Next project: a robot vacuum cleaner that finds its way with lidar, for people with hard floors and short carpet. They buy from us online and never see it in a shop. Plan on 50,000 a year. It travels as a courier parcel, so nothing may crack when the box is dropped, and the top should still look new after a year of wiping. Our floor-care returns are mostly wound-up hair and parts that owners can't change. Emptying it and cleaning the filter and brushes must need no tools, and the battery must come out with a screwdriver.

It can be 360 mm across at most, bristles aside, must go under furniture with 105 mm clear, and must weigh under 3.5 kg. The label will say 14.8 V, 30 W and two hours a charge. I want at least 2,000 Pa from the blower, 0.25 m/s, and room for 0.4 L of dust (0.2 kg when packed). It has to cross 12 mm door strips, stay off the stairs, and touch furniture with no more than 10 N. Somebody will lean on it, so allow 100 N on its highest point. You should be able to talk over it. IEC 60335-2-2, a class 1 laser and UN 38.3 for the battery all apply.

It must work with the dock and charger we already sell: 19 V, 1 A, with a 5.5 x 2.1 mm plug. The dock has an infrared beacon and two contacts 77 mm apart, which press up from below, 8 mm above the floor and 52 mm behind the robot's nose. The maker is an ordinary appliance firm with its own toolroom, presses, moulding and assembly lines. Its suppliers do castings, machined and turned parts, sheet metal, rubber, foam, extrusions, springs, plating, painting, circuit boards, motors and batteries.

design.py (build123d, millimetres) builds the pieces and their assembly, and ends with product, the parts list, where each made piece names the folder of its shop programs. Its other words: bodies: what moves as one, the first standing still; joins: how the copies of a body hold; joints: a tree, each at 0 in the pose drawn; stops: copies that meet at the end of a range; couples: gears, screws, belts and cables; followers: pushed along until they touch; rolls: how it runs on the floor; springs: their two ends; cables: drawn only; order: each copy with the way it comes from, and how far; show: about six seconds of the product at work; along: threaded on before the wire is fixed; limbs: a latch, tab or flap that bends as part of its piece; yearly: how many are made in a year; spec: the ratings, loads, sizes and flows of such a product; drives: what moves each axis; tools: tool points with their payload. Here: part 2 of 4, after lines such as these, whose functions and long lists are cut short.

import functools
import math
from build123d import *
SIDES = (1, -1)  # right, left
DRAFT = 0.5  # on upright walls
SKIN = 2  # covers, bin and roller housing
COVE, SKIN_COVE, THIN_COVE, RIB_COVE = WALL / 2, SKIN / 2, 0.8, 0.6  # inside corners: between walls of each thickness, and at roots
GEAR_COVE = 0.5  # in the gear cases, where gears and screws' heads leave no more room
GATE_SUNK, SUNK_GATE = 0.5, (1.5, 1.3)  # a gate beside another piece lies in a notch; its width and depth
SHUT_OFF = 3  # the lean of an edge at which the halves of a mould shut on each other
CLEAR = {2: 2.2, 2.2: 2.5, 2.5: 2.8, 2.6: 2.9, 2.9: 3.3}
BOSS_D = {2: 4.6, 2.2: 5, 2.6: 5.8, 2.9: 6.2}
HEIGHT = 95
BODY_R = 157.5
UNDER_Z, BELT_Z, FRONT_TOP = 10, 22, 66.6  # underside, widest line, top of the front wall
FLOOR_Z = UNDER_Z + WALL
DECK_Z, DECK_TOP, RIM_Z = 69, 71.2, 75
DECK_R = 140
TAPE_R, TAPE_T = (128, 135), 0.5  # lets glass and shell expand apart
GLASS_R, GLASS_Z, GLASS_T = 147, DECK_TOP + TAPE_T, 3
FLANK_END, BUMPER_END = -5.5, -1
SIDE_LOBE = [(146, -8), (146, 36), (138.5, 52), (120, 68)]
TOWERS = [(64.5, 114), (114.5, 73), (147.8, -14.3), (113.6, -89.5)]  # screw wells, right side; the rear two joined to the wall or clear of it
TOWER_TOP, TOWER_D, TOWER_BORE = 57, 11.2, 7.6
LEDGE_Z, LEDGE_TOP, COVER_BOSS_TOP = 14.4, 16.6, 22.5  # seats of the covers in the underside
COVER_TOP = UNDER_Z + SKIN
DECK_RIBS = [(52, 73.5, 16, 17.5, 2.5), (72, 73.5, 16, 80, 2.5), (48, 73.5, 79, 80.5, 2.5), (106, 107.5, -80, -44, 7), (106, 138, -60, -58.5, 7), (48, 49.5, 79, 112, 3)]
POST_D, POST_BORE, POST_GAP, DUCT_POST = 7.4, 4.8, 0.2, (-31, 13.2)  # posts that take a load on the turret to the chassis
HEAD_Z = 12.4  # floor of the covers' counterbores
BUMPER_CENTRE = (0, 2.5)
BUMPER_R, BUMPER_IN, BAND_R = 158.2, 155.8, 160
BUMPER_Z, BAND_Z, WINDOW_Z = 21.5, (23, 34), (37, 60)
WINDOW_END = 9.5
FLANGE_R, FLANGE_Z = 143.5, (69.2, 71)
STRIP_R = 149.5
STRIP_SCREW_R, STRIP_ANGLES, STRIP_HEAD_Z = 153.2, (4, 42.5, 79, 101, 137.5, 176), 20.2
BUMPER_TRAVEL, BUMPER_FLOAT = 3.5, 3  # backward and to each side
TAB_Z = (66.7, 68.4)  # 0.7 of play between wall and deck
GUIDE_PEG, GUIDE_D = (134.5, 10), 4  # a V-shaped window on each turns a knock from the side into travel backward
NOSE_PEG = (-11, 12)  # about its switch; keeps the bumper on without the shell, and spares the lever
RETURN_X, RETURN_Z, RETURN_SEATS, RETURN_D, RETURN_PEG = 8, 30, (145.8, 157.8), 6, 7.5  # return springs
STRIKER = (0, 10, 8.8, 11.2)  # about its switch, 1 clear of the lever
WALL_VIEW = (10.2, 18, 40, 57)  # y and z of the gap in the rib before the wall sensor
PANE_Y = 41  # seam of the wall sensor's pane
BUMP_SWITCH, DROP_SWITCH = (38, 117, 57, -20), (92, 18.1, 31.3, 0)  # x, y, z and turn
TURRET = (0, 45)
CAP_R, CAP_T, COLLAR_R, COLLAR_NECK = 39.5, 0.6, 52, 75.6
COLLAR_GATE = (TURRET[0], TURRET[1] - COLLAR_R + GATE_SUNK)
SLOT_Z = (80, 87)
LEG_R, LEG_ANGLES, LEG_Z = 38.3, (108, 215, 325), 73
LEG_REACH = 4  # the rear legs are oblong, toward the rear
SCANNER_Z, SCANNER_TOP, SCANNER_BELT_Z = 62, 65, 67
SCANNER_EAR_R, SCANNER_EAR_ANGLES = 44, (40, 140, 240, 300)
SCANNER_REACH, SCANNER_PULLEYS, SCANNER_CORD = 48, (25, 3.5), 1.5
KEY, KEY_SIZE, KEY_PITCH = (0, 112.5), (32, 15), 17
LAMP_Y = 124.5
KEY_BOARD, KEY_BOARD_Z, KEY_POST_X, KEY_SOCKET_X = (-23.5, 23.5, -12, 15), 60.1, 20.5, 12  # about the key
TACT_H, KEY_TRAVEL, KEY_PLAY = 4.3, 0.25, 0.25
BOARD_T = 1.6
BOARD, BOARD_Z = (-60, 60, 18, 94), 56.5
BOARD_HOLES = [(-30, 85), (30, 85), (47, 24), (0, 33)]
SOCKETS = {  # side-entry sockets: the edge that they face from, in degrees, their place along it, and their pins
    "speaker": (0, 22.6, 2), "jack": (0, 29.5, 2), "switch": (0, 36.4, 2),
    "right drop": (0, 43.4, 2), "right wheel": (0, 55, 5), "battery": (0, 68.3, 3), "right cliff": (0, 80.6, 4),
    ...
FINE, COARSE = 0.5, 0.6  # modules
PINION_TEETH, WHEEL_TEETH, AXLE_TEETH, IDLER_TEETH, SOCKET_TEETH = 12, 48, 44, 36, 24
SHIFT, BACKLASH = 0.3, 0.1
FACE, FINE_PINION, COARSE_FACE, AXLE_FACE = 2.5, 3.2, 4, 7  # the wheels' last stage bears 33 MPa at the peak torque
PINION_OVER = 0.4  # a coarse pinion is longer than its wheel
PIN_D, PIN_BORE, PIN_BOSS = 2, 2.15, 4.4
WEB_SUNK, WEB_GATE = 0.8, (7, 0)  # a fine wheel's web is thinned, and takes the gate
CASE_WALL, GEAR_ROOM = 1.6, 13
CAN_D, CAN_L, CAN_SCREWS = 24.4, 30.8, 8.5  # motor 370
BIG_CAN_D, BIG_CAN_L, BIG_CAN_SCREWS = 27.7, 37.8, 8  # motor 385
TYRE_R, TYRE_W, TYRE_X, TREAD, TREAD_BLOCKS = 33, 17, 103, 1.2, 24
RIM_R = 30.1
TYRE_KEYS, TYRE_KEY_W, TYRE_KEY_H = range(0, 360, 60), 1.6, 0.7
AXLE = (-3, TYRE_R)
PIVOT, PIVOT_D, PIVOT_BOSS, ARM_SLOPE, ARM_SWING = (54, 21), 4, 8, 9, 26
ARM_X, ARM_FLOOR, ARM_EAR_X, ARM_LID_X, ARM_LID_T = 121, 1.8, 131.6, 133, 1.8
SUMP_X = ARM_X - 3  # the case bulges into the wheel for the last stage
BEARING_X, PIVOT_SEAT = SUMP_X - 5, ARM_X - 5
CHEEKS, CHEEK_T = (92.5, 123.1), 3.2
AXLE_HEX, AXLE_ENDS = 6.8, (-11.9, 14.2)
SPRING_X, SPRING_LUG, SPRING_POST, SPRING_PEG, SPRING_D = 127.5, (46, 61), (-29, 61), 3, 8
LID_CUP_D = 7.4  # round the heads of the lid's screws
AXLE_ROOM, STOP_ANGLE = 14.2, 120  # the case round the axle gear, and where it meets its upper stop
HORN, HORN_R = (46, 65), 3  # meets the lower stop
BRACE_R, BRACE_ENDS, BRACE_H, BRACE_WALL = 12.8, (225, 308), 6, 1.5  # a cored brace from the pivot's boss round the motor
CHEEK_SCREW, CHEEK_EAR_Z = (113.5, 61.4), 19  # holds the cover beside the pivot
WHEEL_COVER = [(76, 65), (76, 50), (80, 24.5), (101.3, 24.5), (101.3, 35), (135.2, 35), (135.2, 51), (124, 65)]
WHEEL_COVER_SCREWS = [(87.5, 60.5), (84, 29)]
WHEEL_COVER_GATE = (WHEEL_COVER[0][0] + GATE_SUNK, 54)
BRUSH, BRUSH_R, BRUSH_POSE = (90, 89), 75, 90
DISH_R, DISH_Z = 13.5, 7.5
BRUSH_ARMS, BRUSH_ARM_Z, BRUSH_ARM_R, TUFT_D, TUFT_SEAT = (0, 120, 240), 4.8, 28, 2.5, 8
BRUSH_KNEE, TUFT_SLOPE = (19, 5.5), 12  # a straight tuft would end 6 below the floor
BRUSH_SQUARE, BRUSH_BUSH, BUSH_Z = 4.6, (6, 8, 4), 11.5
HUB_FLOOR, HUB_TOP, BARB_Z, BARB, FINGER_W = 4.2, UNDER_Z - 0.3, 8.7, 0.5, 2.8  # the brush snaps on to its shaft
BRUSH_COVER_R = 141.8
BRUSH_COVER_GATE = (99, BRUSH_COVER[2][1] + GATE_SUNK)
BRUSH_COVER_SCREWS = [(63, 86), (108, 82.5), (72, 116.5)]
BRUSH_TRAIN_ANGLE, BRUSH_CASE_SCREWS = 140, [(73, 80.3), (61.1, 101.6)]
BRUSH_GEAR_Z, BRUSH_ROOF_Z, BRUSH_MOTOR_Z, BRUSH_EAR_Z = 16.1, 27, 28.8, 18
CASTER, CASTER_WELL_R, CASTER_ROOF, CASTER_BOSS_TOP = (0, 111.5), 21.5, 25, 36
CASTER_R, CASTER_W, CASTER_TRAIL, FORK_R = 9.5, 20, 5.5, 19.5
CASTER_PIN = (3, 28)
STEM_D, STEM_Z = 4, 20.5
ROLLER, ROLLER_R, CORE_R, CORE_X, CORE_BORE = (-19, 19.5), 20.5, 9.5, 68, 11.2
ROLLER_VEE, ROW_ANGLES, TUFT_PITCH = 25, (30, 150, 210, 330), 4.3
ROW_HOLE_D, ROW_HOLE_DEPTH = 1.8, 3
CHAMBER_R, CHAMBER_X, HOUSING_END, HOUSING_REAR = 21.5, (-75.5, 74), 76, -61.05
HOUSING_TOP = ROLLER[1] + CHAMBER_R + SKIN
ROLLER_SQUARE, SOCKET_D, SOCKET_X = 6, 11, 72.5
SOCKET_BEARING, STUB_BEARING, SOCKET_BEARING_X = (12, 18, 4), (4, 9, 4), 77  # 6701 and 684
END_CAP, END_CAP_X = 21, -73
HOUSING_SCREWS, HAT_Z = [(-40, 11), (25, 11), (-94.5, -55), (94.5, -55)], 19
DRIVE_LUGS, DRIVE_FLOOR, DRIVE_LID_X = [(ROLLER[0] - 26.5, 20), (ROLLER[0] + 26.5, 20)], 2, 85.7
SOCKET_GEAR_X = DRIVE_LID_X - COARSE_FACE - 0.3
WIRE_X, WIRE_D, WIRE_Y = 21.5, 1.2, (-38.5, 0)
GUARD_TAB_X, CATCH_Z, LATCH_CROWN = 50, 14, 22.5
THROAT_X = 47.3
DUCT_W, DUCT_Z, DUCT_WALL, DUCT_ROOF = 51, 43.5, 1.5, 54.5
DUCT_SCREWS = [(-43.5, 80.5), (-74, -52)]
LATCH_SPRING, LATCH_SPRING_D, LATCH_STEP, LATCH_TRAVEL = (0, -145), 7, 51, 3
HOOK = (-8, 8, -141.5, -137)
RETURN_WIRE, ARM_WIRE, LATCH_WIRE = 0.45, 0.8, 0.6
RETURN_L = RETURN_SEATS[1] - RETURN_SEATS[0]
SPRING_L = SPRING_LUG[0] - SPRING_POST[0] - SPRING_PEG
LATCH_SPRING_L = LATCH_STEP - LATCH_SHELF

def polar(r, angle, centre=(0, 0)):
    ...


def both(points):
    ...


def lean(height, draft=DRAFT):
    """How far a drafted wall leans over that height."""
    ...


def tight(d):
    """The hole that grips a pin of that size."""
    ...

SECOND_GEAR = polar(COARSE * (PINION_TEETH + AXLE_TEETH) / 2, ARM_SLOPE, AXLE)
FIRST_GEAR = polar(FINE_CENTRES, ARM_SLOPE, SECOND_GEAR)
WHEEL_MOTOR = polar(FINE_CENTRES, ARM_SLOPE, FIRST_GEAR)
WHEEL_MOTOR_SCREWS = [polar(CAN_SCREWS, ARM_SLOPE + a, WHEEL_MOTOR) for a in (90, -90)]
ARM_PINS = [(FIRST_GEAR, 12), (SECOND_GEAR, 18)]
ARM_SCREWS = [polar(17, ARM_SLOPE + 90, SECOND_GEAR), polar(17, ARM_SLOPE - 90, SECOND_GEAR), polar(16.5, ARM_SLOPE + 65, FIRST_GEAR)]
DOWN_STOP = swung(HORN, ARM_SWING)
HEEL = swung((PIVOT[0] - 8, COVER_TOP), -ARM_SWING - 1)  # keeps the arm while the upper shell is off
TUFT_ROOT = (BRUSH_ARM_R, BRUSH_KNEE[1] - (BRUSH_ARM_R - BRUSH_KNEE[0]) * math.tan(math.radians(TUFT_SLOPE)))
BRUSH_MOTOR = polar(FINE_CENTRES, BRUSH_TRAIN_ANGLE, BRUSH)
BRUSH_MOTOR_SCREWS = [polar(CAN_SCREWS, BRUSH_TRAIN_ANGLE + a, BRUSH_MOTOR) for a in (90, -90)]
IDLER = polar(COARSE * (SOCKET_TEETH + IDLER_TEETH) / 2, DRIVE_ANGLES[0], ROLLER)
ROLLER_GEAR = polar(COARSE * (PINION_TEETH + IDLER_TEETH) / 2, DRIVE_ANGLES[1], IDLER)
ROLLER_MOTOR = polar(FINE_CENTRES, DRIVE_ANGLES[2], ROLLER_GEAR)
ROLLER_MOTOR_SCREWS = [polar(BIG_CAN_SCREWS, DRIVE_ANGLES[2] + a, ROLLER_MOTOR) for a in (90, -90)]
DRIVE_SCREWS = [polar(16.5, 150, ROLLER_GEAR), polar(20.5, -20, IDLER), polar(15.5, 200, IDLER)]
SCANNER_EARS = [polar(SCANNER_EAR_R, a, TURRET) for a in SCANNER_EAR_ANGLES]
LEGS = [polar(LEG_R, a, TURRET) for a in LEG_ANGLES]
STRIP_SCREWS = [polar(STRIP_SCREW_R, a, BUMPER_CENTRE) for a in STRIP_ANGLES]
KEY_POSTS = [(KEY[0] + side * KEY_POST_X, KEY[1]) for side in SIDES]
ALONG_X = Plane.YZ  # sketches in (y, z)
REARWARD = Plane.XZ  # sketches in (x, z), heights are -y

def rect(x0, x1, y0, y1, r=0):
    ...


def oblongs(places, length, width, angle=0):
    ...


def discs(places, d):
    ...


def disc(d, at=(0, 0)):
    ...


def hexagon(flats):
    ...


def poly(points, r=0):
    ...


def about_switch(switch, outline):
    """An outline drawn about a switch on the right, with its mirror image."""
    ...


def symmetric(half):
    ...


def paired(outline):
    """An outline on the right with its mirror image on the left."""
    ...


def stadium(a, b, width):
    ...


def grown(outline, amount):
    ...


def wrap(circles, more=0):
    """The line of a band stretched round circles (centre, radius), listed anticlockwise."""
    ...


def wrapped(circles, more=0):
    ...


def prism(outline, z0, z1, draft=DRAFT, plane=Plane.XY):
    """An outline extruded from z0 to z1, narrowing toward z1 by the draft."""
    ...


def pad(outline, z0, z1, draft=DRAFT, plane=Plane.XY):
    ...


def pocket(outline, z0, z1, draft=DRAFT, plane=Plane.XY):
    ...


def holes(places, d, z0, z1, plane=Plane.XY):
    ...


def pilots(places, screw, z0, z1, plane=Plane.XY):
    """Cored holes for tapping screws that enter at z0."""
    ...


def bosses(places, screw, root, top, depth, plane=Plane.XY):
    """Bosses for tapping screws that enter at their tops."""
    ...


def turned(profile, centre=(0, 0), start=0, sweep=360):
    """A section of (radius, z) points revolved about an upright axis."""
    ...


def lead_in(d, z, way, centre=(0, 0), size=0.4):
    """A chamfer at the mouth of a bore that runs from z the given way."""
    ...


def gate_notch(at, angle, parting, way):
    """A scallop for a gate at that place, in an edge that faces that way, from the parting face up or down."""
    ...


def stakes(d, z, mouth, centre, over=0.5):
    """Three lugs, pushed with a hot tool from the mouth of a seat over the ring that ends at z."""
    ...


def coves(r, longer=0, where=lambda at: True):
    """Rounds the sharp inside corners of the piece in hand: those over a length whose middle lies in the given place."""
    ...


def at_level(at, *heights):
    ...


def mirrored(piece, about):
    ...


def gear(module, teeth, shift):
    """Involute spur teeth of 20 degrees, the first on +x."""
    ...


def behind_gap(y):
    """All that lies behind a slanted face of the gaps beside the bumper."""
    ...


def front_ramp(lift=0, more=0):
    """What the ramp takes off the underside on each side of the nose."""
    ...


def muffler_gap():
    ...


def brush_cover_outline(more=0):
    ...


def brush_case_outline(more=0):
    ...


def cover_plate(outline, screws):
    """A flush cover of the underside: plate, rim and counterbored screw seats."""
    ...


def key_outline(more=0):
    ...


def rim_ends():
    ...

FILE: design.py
def make_upper_shell():
    edge = BODY_R - lean(DECK_Z - BELT_Z)
    rim = [(0, DECK_Z), (152.8, DECK_Z), (153.3, 72.6), (155, 72.6), (155.2, DECK_Z), (edge, DECK_Z), (edge - 0.1, 73.6), (155.7, RIM_Z), (152.4, RIM_Z), (151.2, DECK_TOP), (0, DECK_TOP)]
    with BuildPart() as shell:
        add(turned(rim, start=90) & rim_ends())
        pad(disc(2 * DECK_R), DECK_Z, DECK_TOP, 0)
        for *outline, depth in DECK_RIBS:
            pad(paired(rect(*outline)), DECK_Z, DECK_Z - depth, 1)
        face, foot = DOWN_STOP[0] - HORN_R, DOWN_STOP[1] - 1.5  # the wheel arms' lower stops
        gusset = poly([(face + 0.1, DECK_Z), (face - 15, DECK_Z), (face - 3, foot), (face - 0.02, foot)])
        add(prism(gusset, -130, 130, 0, ALONG_X) & prism(paired(rect(ARM_X - 0.4, ARM_X + ARM_FLOOR + 0.4, 0, 40)), DECK_Z, foot))
        bosses(both(TOWERS), 2.9, DECK_Z, TOWER_TOP, 11.5)
        bosses(SCANNER_EARS, 2.2, DECK_Z, SCANNER_TOP, 5.2)
        bosses(KEY_POSTS, 2.2, DECK_Z, KEY_BOARD_Z + BOARD_T, 7)
        pocket(muffler_gap(), DECK_Z, DECK_Z - 8, -1)
        pocket(oblongs([(BOARD[1] - 6, SOCKETS["battery"][1])], 22, 15), DECK_Z, DECK_Z + 0.7, 1)  # over the latch of the battery's plug
        r = GUIDE_D / 2
        add([turned([(0, DECK_Z), (r, DECK_Z), (r, TAB_Z[0] + 0.2), (r - 0.7, TAB_Z[0] - 0.5), (0, TAB_Z[0] - 0.5)], at) for at in both([GUIDE_PEG])])
        for places, seat in ((BOARD_HOLES[:3], BOARD_Z + BOARD_T), ([DUCT_POST], DUCT_ROOF)):
            pad(discs(places, POST_D), seat + POST_GAP, DECK_Z, -DRAFT)
            pocket(discs(places, POST_BORE), seat + POST_GAP, DECK_Z)
        openings = disc(69, TURRET) + discs(LEGS, CLEAR[2.2]) + key_outline(0.3) + disc(4, (KEY[0], LAMP_Y))
        pocket(openings + rect(HOOK[0] - 1, HOOK[1] + 1, HOOK[2] - 0.6, HOOK[3] + 1.5), DECK_Z, DECK_TOP, 0)
    return shell.part


def make_glass_tape():
    with BuildPart() as tape:
        pad(disc(2 * TAPE_R[1]) - disc(2 * TAPE_R[0]), 0, TAPE_T, 0)
    return tape.part


def make_top_glass():
    with BuildPart() as glass:
        pad(disc(2 * GLASS_R), GLASS_Z, GLASS_Z + GLASS_T, 0)
        chamfer(glass.edges().sort_by(Axis.Z)[-1], 0.8)
        pocket(disc(2 * COLLAR_R + 0.6, TURRET) + key_outline(0.3), GLASS_Z, GLASS_Z + GLASS_T, 0)
    return glass.part


def leg_outlines(width):
    return disc(width, LEGS[0]) + [stadium((x, y), (x, y - LEG_REACH), width) for x, y in LEGS[1:]]


def make_turret_collar():
    section = [(50.2, DECK_TOP), (COLLAR_R, DECK_TOP), (COLLAR_R - 0.1, 75.8), (COLLAR_R - 0.6, 76.3), (46.3, 76.5), (46, 77.1), (CAP_R + 0.2, 77.3)]
    section += [(CAP_R, SLOT_Z[0] - 0.4), (CAP_R - 0.4, SLOT_Z[0]), (CAP_R - 1.7, SLOT_Z[0]), (CAP_R - 1.9, COLLAR_NECK), (50.1, 74.4)]
    with BuildPart() as collar:
        add(turned(section, TURRET))
        pad(leg_outlines(9) - disc(69, TURRET), COLLAR_NECK, DECK_TOP, 1)
        pocket(leg_outlines(5.7), LEG_Z, SLOT_Z[0] + 1, -1)
        holes(LEGS, CLEAR[2.2], DECK_TOP, LEG_Z)
        add(gate_notch(COLLAR_GATE, 270, DECK_TOP, 1), mode=Mode.SUBTRACT)
    return collar.part


def make_turret_cover():
    seat = HEIGHT - CAP_T - 0.05
    section = [(0, seat), (CAP_R - 1, seat), (CAP_R - 1, HEIGHT), (CAP_R - 0.5, HEIGHT), (CAP_R - 0.1, HEIGHT - 0.5), (CAP_R, SLOT_Z[1])]
    section += [(CAP_R - 1.9, SLOT_Z[1]), (CAP_R - 2, seat - 2.6), (CAP_R - 2.8, seat - 1.8), (0, seat - 1.8)]
    with BuildPart() as cover:
        add(turned(section, TURRET))
        pad(leg_outlines(5.4) & disc(2 * CAP_R - 1.6, TURRET), SLOT_Z[1], seat - 1, -DRAFT)
        pad(leg_outlines(5.2), SLOT_Z[1], LEG_Z)
        pocket(discs([(x, y - LEG_REACH) for x, y in LEGS[1:]], 2), LEG_Z, SLOT_Z[1] - 2)
        pilots(LEGS, 2.2, LEG_Z, SLOT_Z[1] - 2)
    return cover.part


def make_turret_cap():
    with BuildPart() as cap:
        pad(disc(2 * CAP_R - 2.2), 0, CAP_T, 0)
    return cap.part


def make_twin_key():
    top, flange = GLASS_Z + GLASS_T + 0.1, DECK_Z - KEY_PLAY
    foot = flange - 1.2
    keys = [(KEY[0] + side * KEY_PITCH / 2, KEY[1]) for side in SIDES]
    with BuildPart() as key:
        pad(key_outline(), flange, top, 1)
        chamfer(key.faces().sort_by(Axis.Z)[-1].edges(), 0.5)
        pad(key_outline(1.8), foot, flange, 0)
        pocket(key_outline(-1.5), foot, top - 1.7, 1)
        coves(THIN_COVE, where=lambda at: at_level(at, top - 1.7))
        for at in keys:
            add(turned([(0, top - 0.3), (4.8, top - 0.3), (6.1, top + 0.1), (0, top + 0.1)], at), mode=Mode.SUBTRACT)  # a dimple for the finger
        pad(discs(keys, 2.8), top - 1.7, KEY_BOARD_Z + BOARD_T + TACT_H, 1)
    return key.part


def make_tact_switch():
    with BuildPart() as switch:
        pad(rect(-3, 3, -3, 3), 0, 3.5, 0)
        holes([(0, 0)], 3.6, 1.5 - KEY_TRAVEL, 3.5)
    return switch.part


def make_tact_plunger():
    with BuildPart() as plunger:
        pad(disc(3.5), 1.5, TACT_H, 0)
    return plunger.part


def make_key_board():
    with BuildPart() as board:
        pad(rect(*KEY_BOARD, 2), 0, BOARD_T, 0)
        holes(both([(KEY_POST_X, 0)]), 2.4, 0, BOARD_T)
    return board.part


def make_main_board():
    with BuildPart() as board:
        pad(rect(*BOARD, 4), 0, BOARD_T, 0)
        holes(BOARD_HOLES, CLEAR[2.2], 0, BOARD_T)
    return board.part


def make_scanner_base():
    with BuildPart() as base:
        pad(wrapped([((0, 0), 37), ((0, -SCANNER_REACH), 13)]), SCANNER_Z, SCANNER_TOP, 0)
        ears = [polar(SCANNER_EAR_R, a) for a in SCANNER_EAR_ANGLES]
        pad(Sketch() + [stadium((0, 0), ear, 8) for ear in ears], SCANNER_TOP - SKIN, SCANNER_TOP, 0)
        holes(ears, 4.6, SCANNER_Z, SCANNER_TOP - SKIN)
        holes(ears, CLEAR[2.2], SCANNER_Z, SCANNER_TOP)
        pad(disc(25), SCANNER_TOP, 74, 0)  # bearing and supply coil
        pad(disc(CAN_D, (0, -SCANNER_REACH)), SCANNER_Z, SCANNER_Z - 12.3, 0)
        holes([(0, -SCANNER_REACH)], 2.1, SCANNER_Z - 10, SCANNER_TOP)
    return base.part


def belt_groove(r):
    add(Solid.make_torus(r, SCANNER_CORD / 2 + 0.02, Plane.XY.offset(SCANNER_BELT_Z)), mode=Mode.SUBTRACT)


def make_scanner_head():
    r = SCANNER_PULLEYS[0]
    with BuildPart() as head:
        add(turned([(12.55, 65.2), (r, 65.2), (r, 70), (30, 72), (30, 76), (33, 76), (33, 90), (31.5, 91.5), (0, 91.5), (0, 74.1), (12.55, 74.1)]))
        belt_groove(r)
        holes([(-12, sum(SLOT_Z) / 2), (11, sum(SLOT_Z) / 2)], 6.5, -26, -40, REARWARD)  # laser and lens
    return head.part


def make_scanner_pulley():
    with BuildPart() as pulley:
        pad(disc(2 * SCANNER_PULLEYS[1]), SCANNER_TOP + 0.2, DECK_Z - 0.5, 0)
        pad(disc(2), SCANNER_Z - 9.9, SCANNER_TOP + 0.2, 0)
        belt_groove(SCANNER_PULLEYS[1])
    return pulley.part


def make_scanner_belt():
    path = wrap([((0, 0), SCANNER_PULLEYS[0]), ((0, -SCANNER_REACH), SCANNER_PULLEYS[1])])
    with BuildPart() as belt:
        with BuildSketch(Plane(path @ 0, z_dir=path % 0)):
            Circle(SCANNER_CORD / 2)
        sweep(path=path)
    return belt.part


# Bumper


def bumper_wall(r, z):
    return (r - lean(z - BUMPER_Z), z)


def bumper_room():
    """The room inside the bumper's wall."""
    return turned([(0, BUMPER_Z - 1), bumper_wall(BUMPER_IN, BUMPER_Z - 1), bumper_wall(BUMPER_IN, 72.6), (153.3, 72.6), (152.7, FLANGE_Z[0]), (0, FLANGE_Z[0])], BUMPER_CENTRE, -90)


def wall_view():
    return prism(rect(*WALL_VIEW), 157, 149, 1, ALONG_X)


def before_ends(outline):
    """What lies before the window's ends, which lean about its middle height."""
    return prism(outline, 0, HEIGHT, 0).rotate(Axis((0, WINDOW_END, sum(WINDOW_Z) / 2), (1, 0, 0)), -SHUT_OFF)


def window_band(more=0, reach=165):
    """The window's opening, bevelled so that it widens outward."""
    low, high = WINDOW_Z[0] - more, WINDOW_Z[1] + more
    bevel = lambda r: (r - BUMPER_R) * 0.1
    section = [(154, low - bevel(154)), (reach, low - bevel(reach)), (reach, high + bevel(reach)), (154, high + bevel(154))]
    end = WINDOW_END - more
    return turned(section, BUMPER_CENTRE, 0, 180) & before_ends(symmetric([(BUMPER_R - 20, end + 0.5), (BUMPER_R + 60, end - 1.5), (BUMPER_R + 60, 220)]))


def window_ends():
    return before_ends(rect(-170, 170, WINDOW_END + 0.2, 170))


def behind_bumper():
    return prism(behind_gap(BUMPER_END - 0.2), BUMPER_Z, RIM_Z + 1, -DRAFT)

def make_bumper():
    section = [(0, BUMPER_Z), (BUMPER_R, BUMPER_Z), bumper_wall(BUMPER_R, 73.6), (156.3, RIM_Z), (152, RIM_Z), (151, FLANGE_Z[1]), (0, FLANGE_Z[1])]
    band = [(157, BUMPER_Z), (BUMPER_R + 0.4, BUMPER_Z), (BAND_R, BAND_Z[0]), (BAND_R - 0.1, 29), (BAND_R - 0.6, 29.5), (BAND_R - 0.65, BAND_Z[1] - 1), (157, BAND_Z[1] + 0.6)]
    within = lambda r: disc(2 * r, BUMPER_CENTRE)
    with BuildPart() as bumper:
        add(turned(section, BUMPER_CENTRE, -90))
        add(turned(band, BUMPER_CENTRE, 0, 180) & prism(rect(-170, 170, WINDOW_END + 0.5, 170), BUMPER_Z, BAND_Z[1] + 1, 2))
        add([bumper_room(), window_band()], mode=Mode.SUBTRACT)
        pocket(within(FLANGE_R), FLANGE_Z[0], RIM_Z, 0)

        # Ribs that back the window and take the strip's screws; the one before the wall sensor is cut away
        ribs = Sketch() + [oblongs([polar(STRIP_SCREW_R + 1, a, BUMPER_CENTRE)], 6.4, 4.2, a) for a in STRIP_ANGLES]
        add((prism(ribs, BUMPER_Z, 73, -DRAFT) & bumper_room()) - wall_view())
        pilots(STRIP_SCREWS, 2.2, BUMPER_Z, BUMPER_Z + 12)

        # Tabs that float between the chassis' wall and the upper shell, with their windows and the fins that work the switches
        (x, y), (u, v), r = GUIDE_PEG, NOSE_PEG, GUIDE_D / 2
        tabs = about_switch(BUMP_SWITCH, rect(u - 8.5, STRIKER[1] + 1, v - 4.5, 45)) + paired(rect(x - 7.5, 160, y - 5.3, y + 18))
        tabs &= within(FLANGE_R + 5.5)
        pad(tabs, *TAB_Z, 0)
        pad(tabs - within(FLANGE_R), TAB_Z[1], FLANGE_Z[0], 0)
        apex, side, front = y - (r + 0.05) * math.sqrt(2), BUMPER_FLOAT + r + 0.05, y + BUMPER_TRAVEL + r + 0.05
        vee = poly([(x, apex), (x + side, apex + side), (x + side, front), (x - side, front), (x - side, apex + side)], 1.5)
        stop = v + r + BUMPER_TRAVEL * math.cos(math.radians(BUMP_SWITCH[3])) + 0.02
        pocket(paired(vee) + about_switch(BUMP_SWITCH, rect(u - 6, u + 5, v - r - 0.4, stop, 1.5)), *TAB_Z, 0)
        pad(about_switch(BUMP_SWITCH, rect(*STRIKER)), TAB_Z[0], BUMP_SWITCH[2] + 0.5)
        add(behind_bumper(), mode=Mode.SUBTRACT)
    return bumper.part


def make_bumper_window():
    wall = [bumper_wall(r, z) for r, z in ((BUMPER_IN + 0.35, 30), (BUMPER_R, 30), (BUMPER_R - 0.3, 65), (BUMPER_IN + 0.05, 65))]
    with BuildPart() as window:
        add(turned(wall, BUMPER_CENTRE, 0, 180) & window_band(-0.1))
        add(window_ends(), mode=Mode.INTERSECT)
        pocket(rect(0, 170, PANE_Y - 0.5, PANE_Y + 0.5) - disc(2 * BUMPER_R - 1.5, BUMPER_CENTRE), WINDOW_Z[1] + 1, WINDOW_Z[0] - 1, 0)
    return window.part


def make_bumper_strip():
    """Its sloping underside rides on to a threshold, and hands it on to the chassis' ramp."""
    section = [(STRIP_R + 0.2, 17.8), (151.5, 17.8), (155.6, 19.3), (BUMPER_R, BUMPER_Z - 0.5), (BUMPER_R, BUMPER_Z), (STRIP_R, BUMPER_Z)]
    with BuildPart() as strip:
        add(turned(section, BUMPER_CENTRE, -10, 200))
        lobes = symmetric([(x + BUMPER_FLOAT + 0.4, y + BUMPER_TRAVEL) for x, y in [(SIDE_LOBE[0][0], -20), *SIDE_LOBE[1:]]])
        pocket(behind_gap(BUMPER_END - 0.2) + symmetric([(24, 140), (17.5, 153.5)]) + lobes, BUMPER_Z, 17, -2)
        holes(STRIP_SCREWS, 4.7, 17, STRIP_HEAD_Z)
        holes(STRIP_SCREWS, CLEAR[2.2], STRIP_HEAD_Z, BUMPER_Z)
    return strip.part


def coil(outer, wire, length):
    with BuildPart() as spring:
        pad(disc(outer) - disc(outer - 2 * wire), 0, length, 0)
    return spring.part


def make_bumper_spring():
    return coil(RETURN_D, RETURN_WIRE, RETURN_L)


def make_arm_spring():
    return coil(SPRING_D, ARM_WIRE, SPRING_L)


def make_latch_spring():
    return coil(LATCH_SPRING_D, LATCH_WIRE, LATCH_SPRING_L)


# Gears and motors


def pinion(shaft):
    with BuildPart() as part:
        pad(gear(FINE, PINION_TEETH, SHIFT), 0, FACE + 0.4, 0)
        holes([(0, 0)], tight(shaft), 0, FACE + 0.4)
    return part.part


def make_motor_pinion():
    return pinion(2)


def make_roller_pinion():
    return pinion(2.3)


def compound_gear(module, length):
    with BuildPart() as part:
        pad(gear(module, PINION_TEETH, SHIFT), 0, length, 0)
        pad(gear(FINE, WHEEL_TEETH, -SHIFT), length, length + FACE, 0)
        pocket(disc(19) - disc(9), length + FACE, length + FACE - WEB_SUNK, 0)
        holes([(0, 0)], PIN_BORE, 0, length + FACE)
    return part.part


def make_first_gear():
    return compound_gear(FINE, FINE_PINION)


def make_lower_brush_gear():
    """The first gear's shape in another plastic, as the two mesh."""
    return compound_gear(FINE, FINE_PINION)


def make_second_gear():
    return compound_gear(COARSE, AXLE_FACE + PINION_OVER)


def make_roller_gear():
    return compound_gear(COARSE, COARSE_FACE + PINION_OVER)


def coarse_wheel(teeth, face):
    """A wheel of the last stage, from z = 0, with its web thinned from above."""
    pad(gear(COARSE, teeth, -SHIFT), 0, face, 0)
    pocket(disc(COARSE * teeth - 5.5) - disc(8), face, 2.4)


def make_axle_gear():
    """z = 0 lies 2.1 outboard of the bearing."""
    with BuildPart() as part:
        coarse_wheel(AXLE_TEETH, AXLE_FACE)
        coves(COVE, longer=20)
        pad(disc(6.4), AXLE_FACE, AXLE_FACE + 2.8)
        pad(disc(5), AXLE_FACE + 2.8, AXLE_ENDS[1], 0)  # journal in the lid
        pad(disc(10.4), 0, -2.1, 0)
        pad(disc(8.04), -2.1, -7.1, 0)  # seat of a 688 bearing
        pad(hexagon(AXLE_HEX), -7.1, AXLE_ENDS[0])
        pilots([(0, 0)], 2.9, AXLE_ENDS[0], 0.5)
        pocket(disc(2.6), AXLE_ENDS[1], 2.5)
    return part.part


def make_idler_gear():
    with BuildPart() as part:
        coarse_wheel(IDLER_TEETH, COARSE_FACE)
        holes([(0, 0)], PIN_BORE, 0, COARSE_FACE)
    return part.part


def make_socket_gear():
    mouth, seat, stub = SOCKET_X - SOCKET_GEAR_X, SOCKET_BEARING_X - SOCKET_GEAR_X, DRIVE_LID_X - SOCKET_GEAR_X
    with BuildPart() as part:
        pad(gear(COARSE, SOCKET_TEETH, SHIFT), 0, COARSE_FACE, 0)
        pad(disc(SOCKET_BEARING[0] + 1.4), 0, seat + SOCKET_BEARING[2], 0)
        pad(disc(SOCKET_BEARING[0] + 0.08), 0, seat)  # seat of a 6701 bearing
        pad(disc(SOCKET_D), seat, mouth)
        pad(disc(STUB_BEARING[0] + 1.4), COARSE_FACE, stub, 0)
        pad(disc(STUB_BEARING[0] + 0.02), stub, stub + STUB_BEARING[2], 0)  # seat of a 684 bearing
        pocket(oblongs([(0, 0)], ROLLER_SQUARE + 0.25, ROLLER_SQUARE + 0.25), mouth, 2)
    return part.part


def make_brush_gear():
    """In the robot's heights."""
    top, flat = BRUSH_GEAR_Z + FINE_PINION - 0.3, BRUSH_SQUARE / 2
    neck = poly([(flat - BARB - 0.05, HUB_TOP), (flat - BARB - 0.05, BARB_Z - 0.08), (flat + 0.6, BARB_Z - 0.8), (flat + 0.6, HUB_TOP)])
    with BuildPart() as part:
        pad(gear(FINE, WHEEL_TEETH, -SHIFT), top - FACE, top, 0)
        pad(disc(6.7), top - FACE, BUSH_Z + BRUSH_BUSH[2] + 0.1, 0)
        pad(disc(BRUSH_BUSH[0] - 0.14), BRUSH_GEAR_Z, BUSH_Z, 0)
        pad(disc(BRUSH_BUSH[0] - 0.14), BUSH_Z, HUB_TOP, 1)
        pad(oblongs([(0, 0)], BRUSH_SQUARE, BRUSH_SQUARE) & disc(BRUSH_BUSH[0] - 0.25), HUB_TOP, HUB_FLOOR - 1)
        chamfer(faces().sort_by(Axis.Z)[0].edges(), 0.4)
        pocket(paired(neck), -4, 4, 0, ALONG_X)
        pocket(disc(2), HUB_FLOOR - 1, 14.6)
        holes([(0, 0)], PIN_BORE, 15.8, top)
    return part.part


def motor_can(d, length, boss, boss_h, shaft, screws, thread, tabs=2.5):
    pad(disc(d), 0, -length, 0)
    chamfer(edges().sort_by(Axis.Z)[-1], 0.6)
    pad(disc(boss), 0, boss_h, 0)
    holes([(0, 0)], shaft + 0.1, -length, boss_h)
    holes(both([(screws, 0)]), thread, -3.6, 0)
    pad(oblongs([(0, side * (d / 2 - 3)) for side in SIDES], 2, 0.5), -length, -length - tabs, 0)  # solder tabs


def make_wheel_motor():
    with BuildPart() as motor:
        motor_can(CAN_D, CAN_L, 6, 1.2, 2, CAN_SCREWS, 2)
        pad(disc(21) - disc(4), -CAN_L - 1, -CAN_L - 2.2, 0)  # the encoder's board
        pad(rect(-2, 2, 6.8, 8.3), -CAN_L - 2.2, -CAN_L - 6, 0)  # Hall sensor
    return motor.part


def make_wheel_rotor():
    with BuildPart() as rotor:
        pad(disc(2), -CAN_L - 6, 11.7, 0)
        pad(disc(12), -CAN_L - 6, -CAN_L - 3.4, 0)  # magnet disc
    return rotor.part


def make_brush_motor():
    with BuildPart() as motor:
        motor_can(CAN_D, CAN_L, 6, 1.2, 2, CAN_SCREWS, 2)
    return motor.part


def make_brush_rotor():
    with BuildPart() as rotor:
        pad(disc(2), -CAN_L, 6.8, 0)
    return rotor.part


def make_roller_motor():
    with BuildPart() as motor:
        motor_can(BIG_CAN_D, BIG_CAN_L, 10, 2, 2.3, BIG_CAN_SCREWS, 2.5, tabs=5)
    return motor.part


def make_roller_rotor():
    with BuildPart() as rotor:
        pad(disc(2.3), -BIG_CAN_L, 8, 0)
    return rotor.part


# Wheel arms: built in (y, z), with the robot's x as their height


def arm_room(more=0):
    lobes = [(AXLE, AXLE_ROOM), (FIRST_GEAR, GEAR_ROOM), (WHEEL_MOTOR, 4.3)]
    below, above = ((at, 2.6) for at in WHEEL_MOTOR_SCREWS[::-1])
    return wrapped([lobes[0], lobes[1], below, lobes[2], above, lobes[1]], more)


def arm_brace():
    """Ties the pivot's boss to the case, so that the wheel doesn't lean or toe."""
    rear, front = (polar(BRACE_R + BRACE_WALL, a, WHEEL_MOTOR) for a in BRACE_ENDS)
    plan = poly([WHEEL_MOTOR, rear, polar(16, BRACE_ENDS[0] + 90, rear), polar(3, 270, PIVOT), polar(3, 0, PIVOT), front])
    with BuildSketch() as core:
        add(grown(plan, -BRACE_WALL) - disc(2 * (BRACE_R + BRACE_WALL), WHEEL_MOTOR) - disc(PIVOT_BOSS + 1, PIVOT))
        fillet(core.vertices(), THIN_COVE)
    return plan - disc(2 * BRACE_R, WHEEL_MOTOR) - core.sketch


def arm_outline():
    return arm_room(CASE_WALL) + discs(ARM_SCREWS, BOSS_D[2.2] + 0.4)


@functools.cache
def make_right_arm(staked=True):
    floor, sump_floor = ARM_X + ARM_FLOOR, SUMP_X + ARM_FLOOR
    sump = lambda more: wrapped([(AXLE, AXLE_ROOM - 0.25), (SECOND_GEAR, 5)], more)
    foot = poly([FIRST_GEAR, HEEL, polar(6, 295, PIVOT), polar(5.5, 335, PIVOT), polar(5, 10, PIVOT), polar(4, 10, WHEEL_MOTOR)])
    with BuildPart() as arm:
        pad(arm_outline(), floor, ARM_LID_X, 1)
        pad(arm_outline() + foot + wrapped([(polar(2, 180, WHEEL_MOTOR), 7.5), (HORN, HORN_R)]), ARM_X, floor, 0)
        pad(stadium((SPRING_LUG[0] - 2, SPRING_LUG[1] - 11), (SPRING_LUG[0] + 0.5, SPRING_LUG[1] - 0.5), 1.6), floor, floor + 3, 1)  # backs the spring's peg
        pocket(arm_room(), ARM_LID_X, floor, 1)
        coves(GEAR_COVE, where=lambda at: at_level(at, floor) and arm_room().face().is_inside((at.X, at.Y, 0)))
        pad(sump(CASE_WALL), ARM_X, SUMP_X, 0)
        pocket(sump(0), floor + GEAR_COVE, sump_floor, 0)
        coves(GEAR_COVE, where=lambda at: at_level(at, sump_floor))
        pocket(discs(ARM_SCREWS, LID_CUP_D + 0.2), ARM_LID_X, ARM_EAR_X, 0)
        pilots(ARM_SCREWS, 2.2, ARM_LID_X, floor)
        pad(arm_brace(), ARM_X, ARM_X - BRACE_H)
        coves(RIB_COVE, where=lambda at: at_level(at, ARM_X) and at.X > FIRST_GEAR[0])
        pad(disc(PIVOT_BOSS, PIVOT), floor, CHEEKS[0] + CHEEK_T + 0.3, 0.8)
        holes([PIVOT], tight(PIVOT_D), PIVOT_SEAT, floor)
        pocket(disc(PIVOT_D + 0.9, PIVOT), CHEEKS[0], PIVOT_SEAT, 0.8)
        pad(disc(SPRING_PEG, SPRING_LUG), floor, SPRING_X + 5, 0.5)
        pad(disc(20, AXLE), SUMP_X, BEARING_X - 1.2)
        coves(THIN_COVE, where=lambda at: at_level(at, SUMP_X))
        holes([AXLE], tight(16), sump_floor, BEARING_X)  # seat of a 688 bearing
        lead_in(tight(16), sump_floor, -1, AXLE)
        holes([AXLE], 14, BEARING_X, BEARING_X - 2)
        pad(disc(PIN_BOSS, FIRST_GEAR), floor, ARM_LID_X - FACE - FINE_PINION - 0.4)
        pad(disc(5, SECOND_GEAR), SUMP_X, ARM_LID_X - ARM_PINS[1][1] - 0.4, 1)
        for at, length in ARM_PINS:
            holes([at], PIN_D + 0.05, ARM_LID_X + 0.9 - length, ARM_LID_X)
        holes([WHEEL_MOTOR], 6.1, ARM_X, floor)
        holes(WHEEL_MOTOR_SCREWS, CLEAR[2], ARM_X, floor)
        if staked:
            stakes(16, SUMP_X, sump_floor, AXLE)
    return arm.part


def make_left_arm(staked=True):
    return mirrored(make_right_arm(staked), Plane.XY)


@functools.cache
def make_right_arm_lid():
    """It seats on its three cups alone; the plate stands just clear of the case's rim."""
    under, face = ARM_LID_X + 0.1, ARM_LID_X + ARM_LID_T
    with BuildPart() as lid:
        pad(arm_room(CASE_WALL) + discs(ARM_SCREWS, LID_CUP_D), under, face, 0)
        pad(discs(ARM_SCREWS, LID_CUP_D), ARM_EAR_X, under, 0)
        pad((arm_room(-0.1) - arm_room(-1.1)) & rect(-30, SECOND_GEAR[0], 0, 60), under, ARM_LID_X - 1.2, 0)  # dust lip
        pad(disc(8, AXLE), under, ARM_LID_X - 2.8, 0)
        pad(disc(PIN_BOSS, SECOND_GEAR), under, ARM_LID_X - 2.9, 0)
        holes([AXLE], 5.2, ARM_LID_X - 3, face)
        holes([FIRST_GEAR, SECOND_GEAR], PIN_D + 0.05, ARM_LID_X - 3, ARM_LID_X + 1)
        holes(ARM_SCREWS, 4.6, ARM_LID_X, face)
        holes(ARM_SCREWS, CLEAR[2.2], ARM_EAR_X, face)
    return lid.part


def make_left_arm_lid():
    return mirrored(make_right_arm_lid(), Plane.XY)


@functools.cache
def make_right_wheel_cover():
    cheek = wrapped([(PIVOT, 4.4), ((PIVOT[0] - 1, UNDER_Z - 2), 6.5)]) & rect(0, 100, UNDER_Z + 1, 40)
    with BuildPart() as cover:
        cover_plate(poly(WHEEL_COVER), WHEEL_COVER_SCREWS)
        pocket(rect(103, 133.7, 34, 40), COVER_TOP, LEDGE_Z, 0)
        add(gate_notch(WHEEL_COVER_GATE, 180, LEDGE_Z, -1), mode=Mode.SUBTRACT)
        bosses([CHEEK_SCREW], 2.2, COVER_TOP, CHEEK_EAR_Z, 6.5)
        for x in CHEEKS:
            add(prism(cheek, x - 1, x + CHEEK_T + 1, 0, ALONG_X) & prism(rect(x, x + CHEEK_T, 40, 70), UNDER_Z, 30))
        holes([PIVOT], PIVOT_D + 0.2, CHEEKS[0] - 1, CHEEKS[1] + CHEEK_T + 1, ALONG_X)
    return cover.part


def make_left_wheel_cover():
    return mirrored(make_right_wheel_cover(), Plane.YZ)


def rim_section():
    """From the inboard face: the rim, with the bead that keeps the tyre on."""
    middle = TYRE_W / 2
    return [(RIM_R - 0.1, 0), (RIM_R, middle - 1.5), (RIM_R + 0.5, middle), (RIM_R, middle + 1.5), (RIM_R - 0.1, TYRE_W)]


def tyre_keys():
    keys = Sketch() + [oblongs([polar(RIM_R + TYRE_KEY_H - 1, a)], 2, TYRE_KEY_W, a) for a in TYRE_KEYS]
    return [prism(keys, TYRE_W / 2, end) for end in (0, TYRE_W)]


def make_wheel():
    """The hexagon carries the torque; the screw only keeps the wheel on, and locks in the thread that it forms."""
    seat = BEARING_X - TYRE_X
    with BuildPart() as wheel:
        add(turned([(0, 3), (3.5, 3), (3.7, 0), *rim_section(), (RIM_R - 1.9, TYRE_W), (RIM_R - 2.1, SKIN), (5.5, SKIN), (5.2, seat), (0, seat)]))
        coves(SKIN_COVE, where=lambda at: at_level(at, SKIN))
        spokes = Sketch() + [oblongs([polar(17, a)], 24, 1.3, a) for a in range(0, 360, 60)]
        pad(spokes, SKIN, seat - 2)
        coves(RIB_COVE, longer=10, where=lambda at: at_level(at, SKIN))
        add(tyre_keys())
        pocket(hexagon(AXLE_HEX + 0.15), seat, 4.7)  # its floor clears the gate's mark on the axle's end
        holes([(0, 0)], CLEAR[2.9], 0, seat)
    return wheel.part


def make_tyre():
    """Moulded over the wheel, so that it rolls on the radius that it is drawn with."""
    base, step = TYRE_R - TREAD, 2 * math.pi * TYRE_R / TREAD_BLOCKS
    middle, length = TYRE_W / 2, step - 2.4
    chevron = poly([(0, middle), (-2, middle + 3.4), (length - 2, middle + 3.4), (length, middle), (length - 2, middle - 3.4), (-2, middle - 3.4)])
    shoulders = [poly([(1.5, middle + way * 4.4), (0.3, middle + way * middle), (length + 0.3, middle + way * middle), (length + 1.5, middle + way * 4.4)]) for way in SIDES]
    blocks = prism(Pos(-length / 2, 0) * (chevron + shoulders), base - 1, TYRE_R + 1, 0, ALONG_X) & prism(disc(2 * TYRE_R) - disc(2 * base - 1), 0, TYRE_W, 0)
    with BuildPart() as tyre:
        add(turned([*rim_section(), (base, TYRE_W), (base, 0)]))
        with PolarLocations(0, TREAD_BLOCKS):
            add(blocks)
        add(tyre_keys(), mode=Mode.SUBTRACT)
    return tyre.part


# Side brushes


@functools.cache
def make_right_brush_cover(staked=True):
    with BuildPart() as cover:
        cover_plate(brush_cover_outline(), BRUSH_COVER_SCREWS)
        mound = Solid.make_loft([Wire.make_circle(r, Plane((*at, z))) for r, at, z in ((DISH_R + 1.5, BRUSH, DISH_Z), (25, polar(7.5, 190, BRUSH), UNDER_Z + 0.3))])
        add(mound & prism(brush_cover_outline(-0.3), UNDER_Z + 1, DISH_Z - 1, 1))
        pocket(disc(2 * DISH_R, BRUSH), DISH_Z, HUB_TOP + GATE_SUNK + 0.1, 3)  # clear of the mark of the brush's gate
        pocket(brush_case_outline(CASE_WALL + 0.2) + stadium(polar(BRUSH_COVER_R - 1, 42), polar(BRUSH_COVER_R - 1, 54), 10), COVER_TOP, LEDGE_Z, 0)
        pad(disc(11.5, BRUSH) + disc(5, BRUSH_MOTOR), COVER_TOP, BRUSH_GEAR_Z - 0.1)
        bosses(BRUSH_CASE_SCREWS, 2.2, COVER_TOP, BRUSH_EAR_Z, 6.5)
        pocket(disc(tight(BRUSH_BUSH[1]), BRUSH), BUSH_Z, BRUSH_GEAR_Z, -0.8)
        holes([BRUSH], BRUSH_BUSH[0] + 0.6, UNDER_Z, BUSH_Z)
        lead_in(BRUSH_BUSH[1], BRUSH_GEAR_Z - 0.1, -1, BRUSH, 0.3)
        holes([BRUSH_MOTOR], tight(PIN_D), COVER_TOP - 0.2, BRUSH_GEAR_Z)
        pocket(discs(BRUSH_COVER_SCREWS, 5.6), HEAD_Z, DISH_Z, -1)
        pocket(discs(TOWERS[:2], TOWER_BORE), DISH_Z, LEDGE_Z)
        add([front_ramp(), gate_notch(BRUSH_COVER_GATE, 270, LEDGE_Z, -1)], mode=Mode.SUBTRACT)
        if staked:
            stakes(BRUSH_BUSH[1], BUSH_Z + BRUSH_BUSH[2], BRUSH_GEAR_Z - 0.1, BRUSH, 0.3)
    return cover.part


def make_left_brush_cover(staked=True):
    return mirrored(make_right_brush_cover(staked), Plane.YZ)


@functools.cache
def make_right_brush_case():
    with BuildPart() as case:
        pad(brush_case_outline(CASE_WALL), BRUSH_EAR_Z, BRUSH_MOTOR_Z, 1)
        pad(brush_case_outline(CASE_WALL), BRUSH_EAR_Z, COVER_TOP, 1)
        pad(discs(BRUSH_CASE_SCREWS, 6.2) + [stadium(at, BRUSH_MOTOR, 4.5) for at in BRUSH_CASE_SCREWS], BRUSH_EAR_Z, BRUSH_EAR_Z + 1.6, 0)
        pocket(brush_case_outline(), COVER_TOP, BRUSH_ROOF_Z, 1)
        coves(GEAR_COVE, where=lambda at: at_level(at, BRUSH_ROOF_Z))
        pad(disc(5, BRUSH), BRUSH_ROOF_Z, BRUSH_ROOF_Z - 2, 0)
        holes([BRUSH], tight(PIN_D), BRUSH_ROOF_Z - 2, BRUSH_ROOF_Z + 0.9)
        holes([BRUSH_MOTOR], 6.1, BRUSH_ROOF_Z, BRUSH_MOTOR_Z)
        holes(BRUSH_MOTOR_SCREWS, CLEAR[2], BRUSH_ROOF_Z, BRUSH_MOTOR_Z)
        holes(BRUSH_CASE_SCREWS, CLEAR[2.2], BRUSH_EAR_Z, BRUSH_EAR_Z + 1.6)
    return case.part


def make_left_brush_case():
    return mirrored(make_right_brush_case(), Plane.YZ)


def tuft_axis(angle):
    """The mouth of a tuft's hole, as a plane that faces outward and down."""
    level, up = polar(1, -TUFT_SLOPE)
    return Plane((*polar(TUFT_ROOT[0], angle), TUFT_ROOT[1]), z_dir=(*polar(level, angle), up))


def brush_arm_plans():
    return prism(Sketch() + [oblongs([polar(20, a)], 22, 4.5, a) for a in BRUSH_ARMS], HUB_TOP, 0, 1)


def make_side_brush(drilled=True):
    """Two cheeks take the shaft's square, and two fingers snap into its neck."""
    flat = BRUSH_SQUARE / 2 + 0.08
    tip = BRUSH_SQUARE / 2 - BARB
    finger = poly([(flat, HUB_FLOOR - 1), (flat - 0.05, BARB_Z - 0.33), (tip, BARB_Z), (tip, BARB_Z + 0.15), (flat + 0.1, HUB_TOP - 0.1), (flat + 0.7, HUB_TOP - 0.1), (flat + 0.85, HUB_FLOOR - 1)])
    edge = lambda way: [(8, BRUSH_ARM_Z + 2 * way), (DISH_R + 1.5, BRUSH_ARM_Z + 2 * way), *[polar(2.1 * way, 90 - TUFT_SLOPE, at) for at in (BRUSH_KNEE, TUFT_ROOT)]]
    with BuildPart() as brush:
        pad(disc(22), BRUSH_ARM_Z + 2.1, BRUSH_ARM_Z - 2.1, 3)
        add(turned(edge(-1) + edge(1)[::-1], start=60) & brush_arm_plans())
        pad(disc(21), BRUSH_ARM_Z + 2.1, HUB_TOP, 1)
        pocket(disc(17.5), HUB_TOP, HUB_FLOOR, 1)
        pocket(oblongs([(0, 0)], 2 * flat, 2 * flat), 2, HUB_FLOOR, 0)
        pad(paired(rect(flat, flat + 2.1, -3.6, 3.6)), HUB_FLOOR, HUB_TOP)
        add(prism(paired(finger), -3, 3, 0, ALONG_X) & prism(oblongs([(0, 0)], FINGER_W, 10), HUB_FLOOR, HUB_TOP, SHUT_OFF))
        for a in BRUSH_ARMS if drilled else ():
            holes([(0, 0)], TUFT_D, -TUFT_SEAT, 1, tuft_axis(a))
    return brush.part


def make_tuft():
    """Nylon bristles that fan out, as the floor bends them."""
    start = polar(0.6, -TUFT_SLOPE, TUFT_ROOT)
    with BuildPart() as tuft:
        for x, z, wide, high in ((*start, TUFT_D, TUFT_D + 0.1), (37, 1.95, 3.8, 2.3), (48, 1.1, 6.2, 2), (61, 0.86, 10.2, 1.7), (BRUSH_R, 0.76, 16, 1.5)):
            with BuildSketch(ALONG_X.offset(x)):
                with Locations((0, z)):
                    Ellipse(wide / 2 + 0.1, high / 2)
        loft()
        pad(disc(TUFT_D - 0.06), 0.8 - TUFT_SEAT, 1, 0, tuft_axis(0))
    return tuft.part


# Caster: about its swivel axis, in the robot's heights


def make_caster_fork():
    top, (d, length) = STEM_Z + SKIN, CASTER_PIN
    slot = lambda more, r=0: rect(-CASTER_W / 2 - 0.7 - more, CASTER_W / 2 + 0.7 + more, -30, CASTER_R - CASTER_TRAIL + 1.3 + more, r)
    with BuildPart() as fork:
        with BuildSketch(REARWARD):
            Polygon((0, 6), (FORK_R - 0.3, 6), (FORK_R, top), (0, top), align=None)
            fillet(vertices().sort_by_distance((FORK_R, 6, 0))[0], 8)
        revolve(axis=Axis.Z)
        hollow = turned([(0, 8), (12, 8), (15.5, 9.8), (FORK_R - 2.2, 14), (FORK_R - SKIN, top), (0, top)])
        lugs = prism(oblongs([(0, -CASTER_TRAIL)], 2 * FORK_R, d + 3), 6, CASTER_R + d)
        add(hollow - prism(slot(SKIN), 6, top + 1) - lugs, mode=Mode.SUBTRACT)
        pocket(slot(0, SKIN_COVE + 0.3), 5, STEM_Z)
        coves(SKIN_COVE, where=lambda at: at_level(at, STEM_Z) or at.Y > CASTER_R - CASTER_TRAIL + SKIN + 1)
        pad(disc(8), top, CASTER_ROOF - 0.1, 0)
        holes([(0, 0)], tight(STEM_D), STEM_Z, CASTER_ROOF)
        holes([(-CASTER_TRAIL, CASTER_R)], d + 0.04, -length / 2 - 0.2, length / 2 + 0.2, ALONG_X)
        pocket(oblongs([(0, -CASTER_TRAIL)], length + 0.4, d - 0.4), CASTER_R, 5, 0)  # the pin snaps in from below
    return fork.part


def make_caster_roller():
    half = CASTER_W / 2
    with BuildPart() as roller:
        with BuildSketch(REARWARD):
            with BuildLine():
                ThreePointArc((CASTER_R - 1.6, -half), (CASTER_R, 0), (CASTER_R - 1.6, half))
                Polyline((CASTER_R - 1.6, half), (1.7, half), (1.57, 0), (1.7, -half), (CASTER_R - 1.6, -half))
            make_face()
        revolve(axis=Axis.Z)
        for way in SIDES:
            pocket(disc(12.6) - disc(6.4), way * half, way * 1, 1)
    return roller.part


def make_caster_stem():
    groove = CASTER_BOSS_TOP + 0.2 - STEM_Z
    with BuildPart() as stem:
        pad(disc(7), -1.3, 0, 0)
        pad(disc(STEM_D), 0, groove + 2, 0)
        pocket(disc(6) - disc(3.2), groove, groove + 0.65, 0)  # for a DIN 6799 clip
    return stem.part

# Roller: along x, about its own axis


def row_tufts():
    """Where the tufts of one row stand, as (place along the axis, angle): a V with gaps for the guard's wires."""
    reach = CORE_X - 1
    count = int(reach / TUFT_PITCH)
    places = [k * TUFT_PITCH for k in range(-count, count + 1)]
    return [(x, ROLLER_VEE * (1 - 2 * abs(x) / reach)) for x in places if abs(abs(x) - WIRE_X) > 2]


def tuft_holes():
    """The mouth of each hole in the core, as a plane that faces inward."""
    return [Plane((x, *polar(CORE_R, row + a)), z_dir=(0, *polar(-1, row + a))) for row in ROW_ANGLES for x, a in row_tufts()]


def make_roller_core(drilled=True):
    reach = CORE_R * math.sin(math.radians(ROLLER_VEE)) * 1.2
    vee = poly([(-CORE_X + 1, reach - 0.9), (0, -reach - 0.9), (CORE_X - 1, reach - 0.9), (CORE_X - 1, reach + 0.9), (0, 0.9 - reach), (1 - CORE_X, reach + 0.9)])
    with BuildPart() as core:
        pad(disc(2 * CORE_R), -CORE_X, CORE_X, 0, ALONG_X)
        rib = prism(vee, 6, 12, 1)
        add([rib, rib.rotate(Axis.X, 180)])
        for way in SIDES:
            pocket(disc(CORE_BORE), way * CORE_X, way * 1, DRAFT, ALONG_X)
        if drilled:
            r = ROW_HOLE_D / 2
            hole = turned([(0, 0), (r, 0), (r, ROW_HOLE_DEPTH), (0, ROW_HOLE_DEPTH + r / math.tan(math.radians(59)))])
            add([mouth * hole for mouth in tuft_holes()], mode=Mode.SUBTRACT)
    return core.part


def make_roller_tuft():
    """z runs into its hole, in which its staple wedges it. It reaches 1 into the floor."""
    r, tip = ROW_HOLE_D / 2 + 0.04, CORE_R - ROLLER_R
    with BuildPart() as tuft:
        add(turned([(0, ROW_HOLE_DEPTH), (r, ROW_HOLE_DEPTH), (r, -0.1), (1.9, tip + 0.1), (0, tip)]))
    return tuft.part


def roller_plug(web):
    """Spigot and flange of both ends; z = 0 is the core's end."""
    pad(disc(CORE_BORE - 0.08), 0, -8)
    pad(disc(20), 0, 2, 0)
    pocket(disc(CORE_BORE - 3.4), -8, -web)


def make_drive_end():
    with BuildPart() as end:
        roller_plug(0)
        pad(oblongs([(0, 0)], ROLLER_SQUARE, ROLLER_SQUARE), 2, 10.5)
        chamfer(end.faces().sort_by(Axis.Z)[-1].edges(), 0.5)
        pocket(disc(3), 0, 9)
    return end.part


def make_idle_end():
    with BuildPart() as end:
        roller_plug(2.6)
        pad(disc(5.4), 2, 6.2, 1)
        holes([(0, 0)], tight(3), -1.5, 6.2)
    return end.part


def make_bearing_cap():
    with BuildPart() as cap:
        pad(rect(-END_CAP / 2, END_CAP / 2, -END_CAP / 2, END_CAP / 2, 2), 0, 7)
        pocket(rect(-9, 9, -9, 9, 1) - disc(10.5), 0, 5.5, 0.5)
        coves(THIN_COVE)
        holes([(0, 0)], tight(7), 0, 4.5)  # seat of a 683 bearing
        lead_in(tight(7), 0, 1)
        holes([(0, 0)], 5.8, 4.5, 5.9)
    return cap.part


def arch(r):
    """Across the roller's chamber: round above the axis, with leaning skirts down to the floor."""
    return wrapped([(ROLLER, r), ((ROLLER[0], -20), r + 0.7)]) & rect(-80, 40, FLOOR_Z, 80)


def throat():
    return prism(rect(-THROAT_X - SKIN, THROAT_X + SKIN, HOUSING_REAR, ROLLER[0]), FLOOR_Z, HOUSING_TOP - 0.2)


def tab_notches():
    return prism(oblongs(both([(GUARD_TAB_X, 7)]), 13, 12), FLOOR_Z, FLOOR_Z + 2.8, SHUT_OFF)


def make_roller_housing():
    trough = lambda r, x0, x1: prism(arch(r), -100, 100, 0, ALONG_X) & prism(rect(x0, x1, -70, 20), FLOOR_Z, HOUSING_TOP + 1)
    seat = lambda more: rect(-87.5 - more, -70, ROLLER[0] - END_CAP / 2 - 0.35 - more, ROLLER[0] + END_CAP / 2 + 0.35 + more)
    with BuildPart() as housing:
        add(trough(CHAMBER_R + SKIN, CHAMBER_X[0] - SKIN, 90))
        pad(seat(SKIN), FLOOR_Z, ROLLER[1] + END_CAP / 2 + 0.1 + SKIN)
        add(throat())
        pad(oblongs([(HOUSING_END, y + math.copysign(1, ROLLER[0] - y)) for y, z in DRIVE_LUGS], 18, 7), FLOOR_Z, DRIVE_LUGS[0][1] + 2.6)
        pocket(rect(HOUSING_END, 100, -70, 20), FLOOR_Z, HOUSING_TOP + 1, 0)
        flange = rect(-93, HOUSING_END, HOUSING_REAR, 8.7) + rect(0, 95, HOUSING_REAR, -50)
        pad(flange, FLOOR_Z, FLOOR_Z + SKIN, 0)
        bosses(DUCT_SCREWS[1:], 2.6, FLOOR_Z + SKIN, DUCT_Z, 12)
        add(trough(CHAMBER_R, *CHAMBER_X), mode=Mode.SUBTRACT)
        pocket(seat(0), FLOOR_Z, ROLLER[1] + END_CAP / 2 + 0.1)
        pocket(rect(-THROAT_X - 0.2, THROAT_X + 0.2, HOUSING_REAR - 5, ROLLER[0]), FLOOR_Z, HOUSING_TOP - SKIN - 0.2)
        coves(SKIN_COVE, longer=10)
        add(tab_notches(), mode=Mode.SUBTRACT)
        pad(discs(HOUSING_SCREWS, 9.8), FLOOR_Z, HAT_Z + 1.8)
        pocket(discs(HOUSING_SCREWS, 6.4), FLOOR_Z, HAT_Z)
        holes(HOUSING_SCREWS, CLEAR[2.6], HAT_Z, HAT_Z + 2)
        holes([ROLLER], SOCKET_D + 1, CHAMBER_X[1] - 1, HOUSING_END, ALONG_X)
        pocket(oblongs([(HOUSING_END - 4.5, y) for y, z in DRIVE_LUGS], 5.6, 2.6), FLOOR_Z, DRIVE_LUGS[0][1] - 2.8, 1)
        pilots(DRIVE_LUGS, 2.6, HOUSING_END, HOUSING_END - 7.5, ALONG_X)
    return housing.part


def drive_room(more=0):
    above, below = ((at, 3) for at in ROLLER_MOTOR_SCREWS)
    return wrapped([(ROLLER, SOCKET_BEARING[1] / 2 + 0.2), below, (ROLLER_MOTOR, 5.6), above, (ROLLER_GEAR, GEAR_ROOM), (IDLER, 12)], more) + disc(2 * (12 + more), IDLER)


def make_drive_case():
    floor = HOUSING_END + DRIVE_FLOOR
    outline = drive_room(CASE_WALL) + discs(DRIVE_SCREWS, BOSS_D[2.2] + 0.4)
    with BuildPart() as case:
        pad(outline, floor, DRIVE_LID_X)
        pad(outline + stadium(*DRIVE_LUGS, 7), HOUSING_END, floor, 0)
        pocket(drive_room(), DRIVE_LID_X, floor)
        pad(disc(SOCKET_BEARING[1] + 3, ROLLER) + disc(3.8, IDLER), floor, SOCKET_GEAR_X - 0.2)
        pad(disc(6, ROLLER_GEAR), floor, floor + 0.4, 0)
        holes([ROLLER], tight(SOCKET_BEARING[1]), SOCKET_BEARING_X, SOCKET_GEAR_X)  # seat of a 6701 bearing
        holes([ROLLER], SOCKET_BEARING[1] - 2, HOUSING_END, SOCKET_BEARING_X)
        holes([IDLER, ROLLER_GEAR], PIN_D + 0.05, DRIVE_LID_X - 8.8, DRIVE_LID_X)
        pilots(DRIVE_SCREWS, 2.2, DRIVE_LID_X, floor)
        holes([ROLLER_MOTOR], 10.1, HOUSING_END, floor)
        holes(ROLLER_MOTOR_SCREWS, CLEAR[2.5], HOUSING_END, floor)
        holes(DRIVE_LUGS, CLEAR[2.6], HOUSING_END, floor)
    return case.part


def make_drive_lid():
    _, outside, width = STUB_BEARING
    with BuildPart() as lid:
        pad(drive_room(CASE_WALL) + discs(DRIVE_SCREWS, BOSS_D[2.2] + 0.4), DRIVE_LID_X, DRIVE_LID_X + SKIN, 0)
        pad(disc(outside + 3.2, ROLLER), DRIVE_LID_X + SKIN, DRIVE_LID_X + width + 1.8)
        holes([ROLLER], tight(outside), DRIVE_LID_X, DRIVE_LID_X + width)  # seat of a 684 bearing
        lead_in(tight(outside), DRIVE_LID_X, 1, ROLLER, 0.3)
        holes([ROLLER], outside - 1.6, DRIVE_LID_X + width, DRIVE_LID_X + width + 0.5)
        holes([IDLER, ROLLER_GEAR], PIN_D + 0.05, DRIVE_LID_X, DRIVE_LID_X + 1.25)
        holes(DRIVE_SCREWS, CLEAR[2.2], DRIVE_LID_X, DRIVE_LID_X + SKIN)
    return lid.part
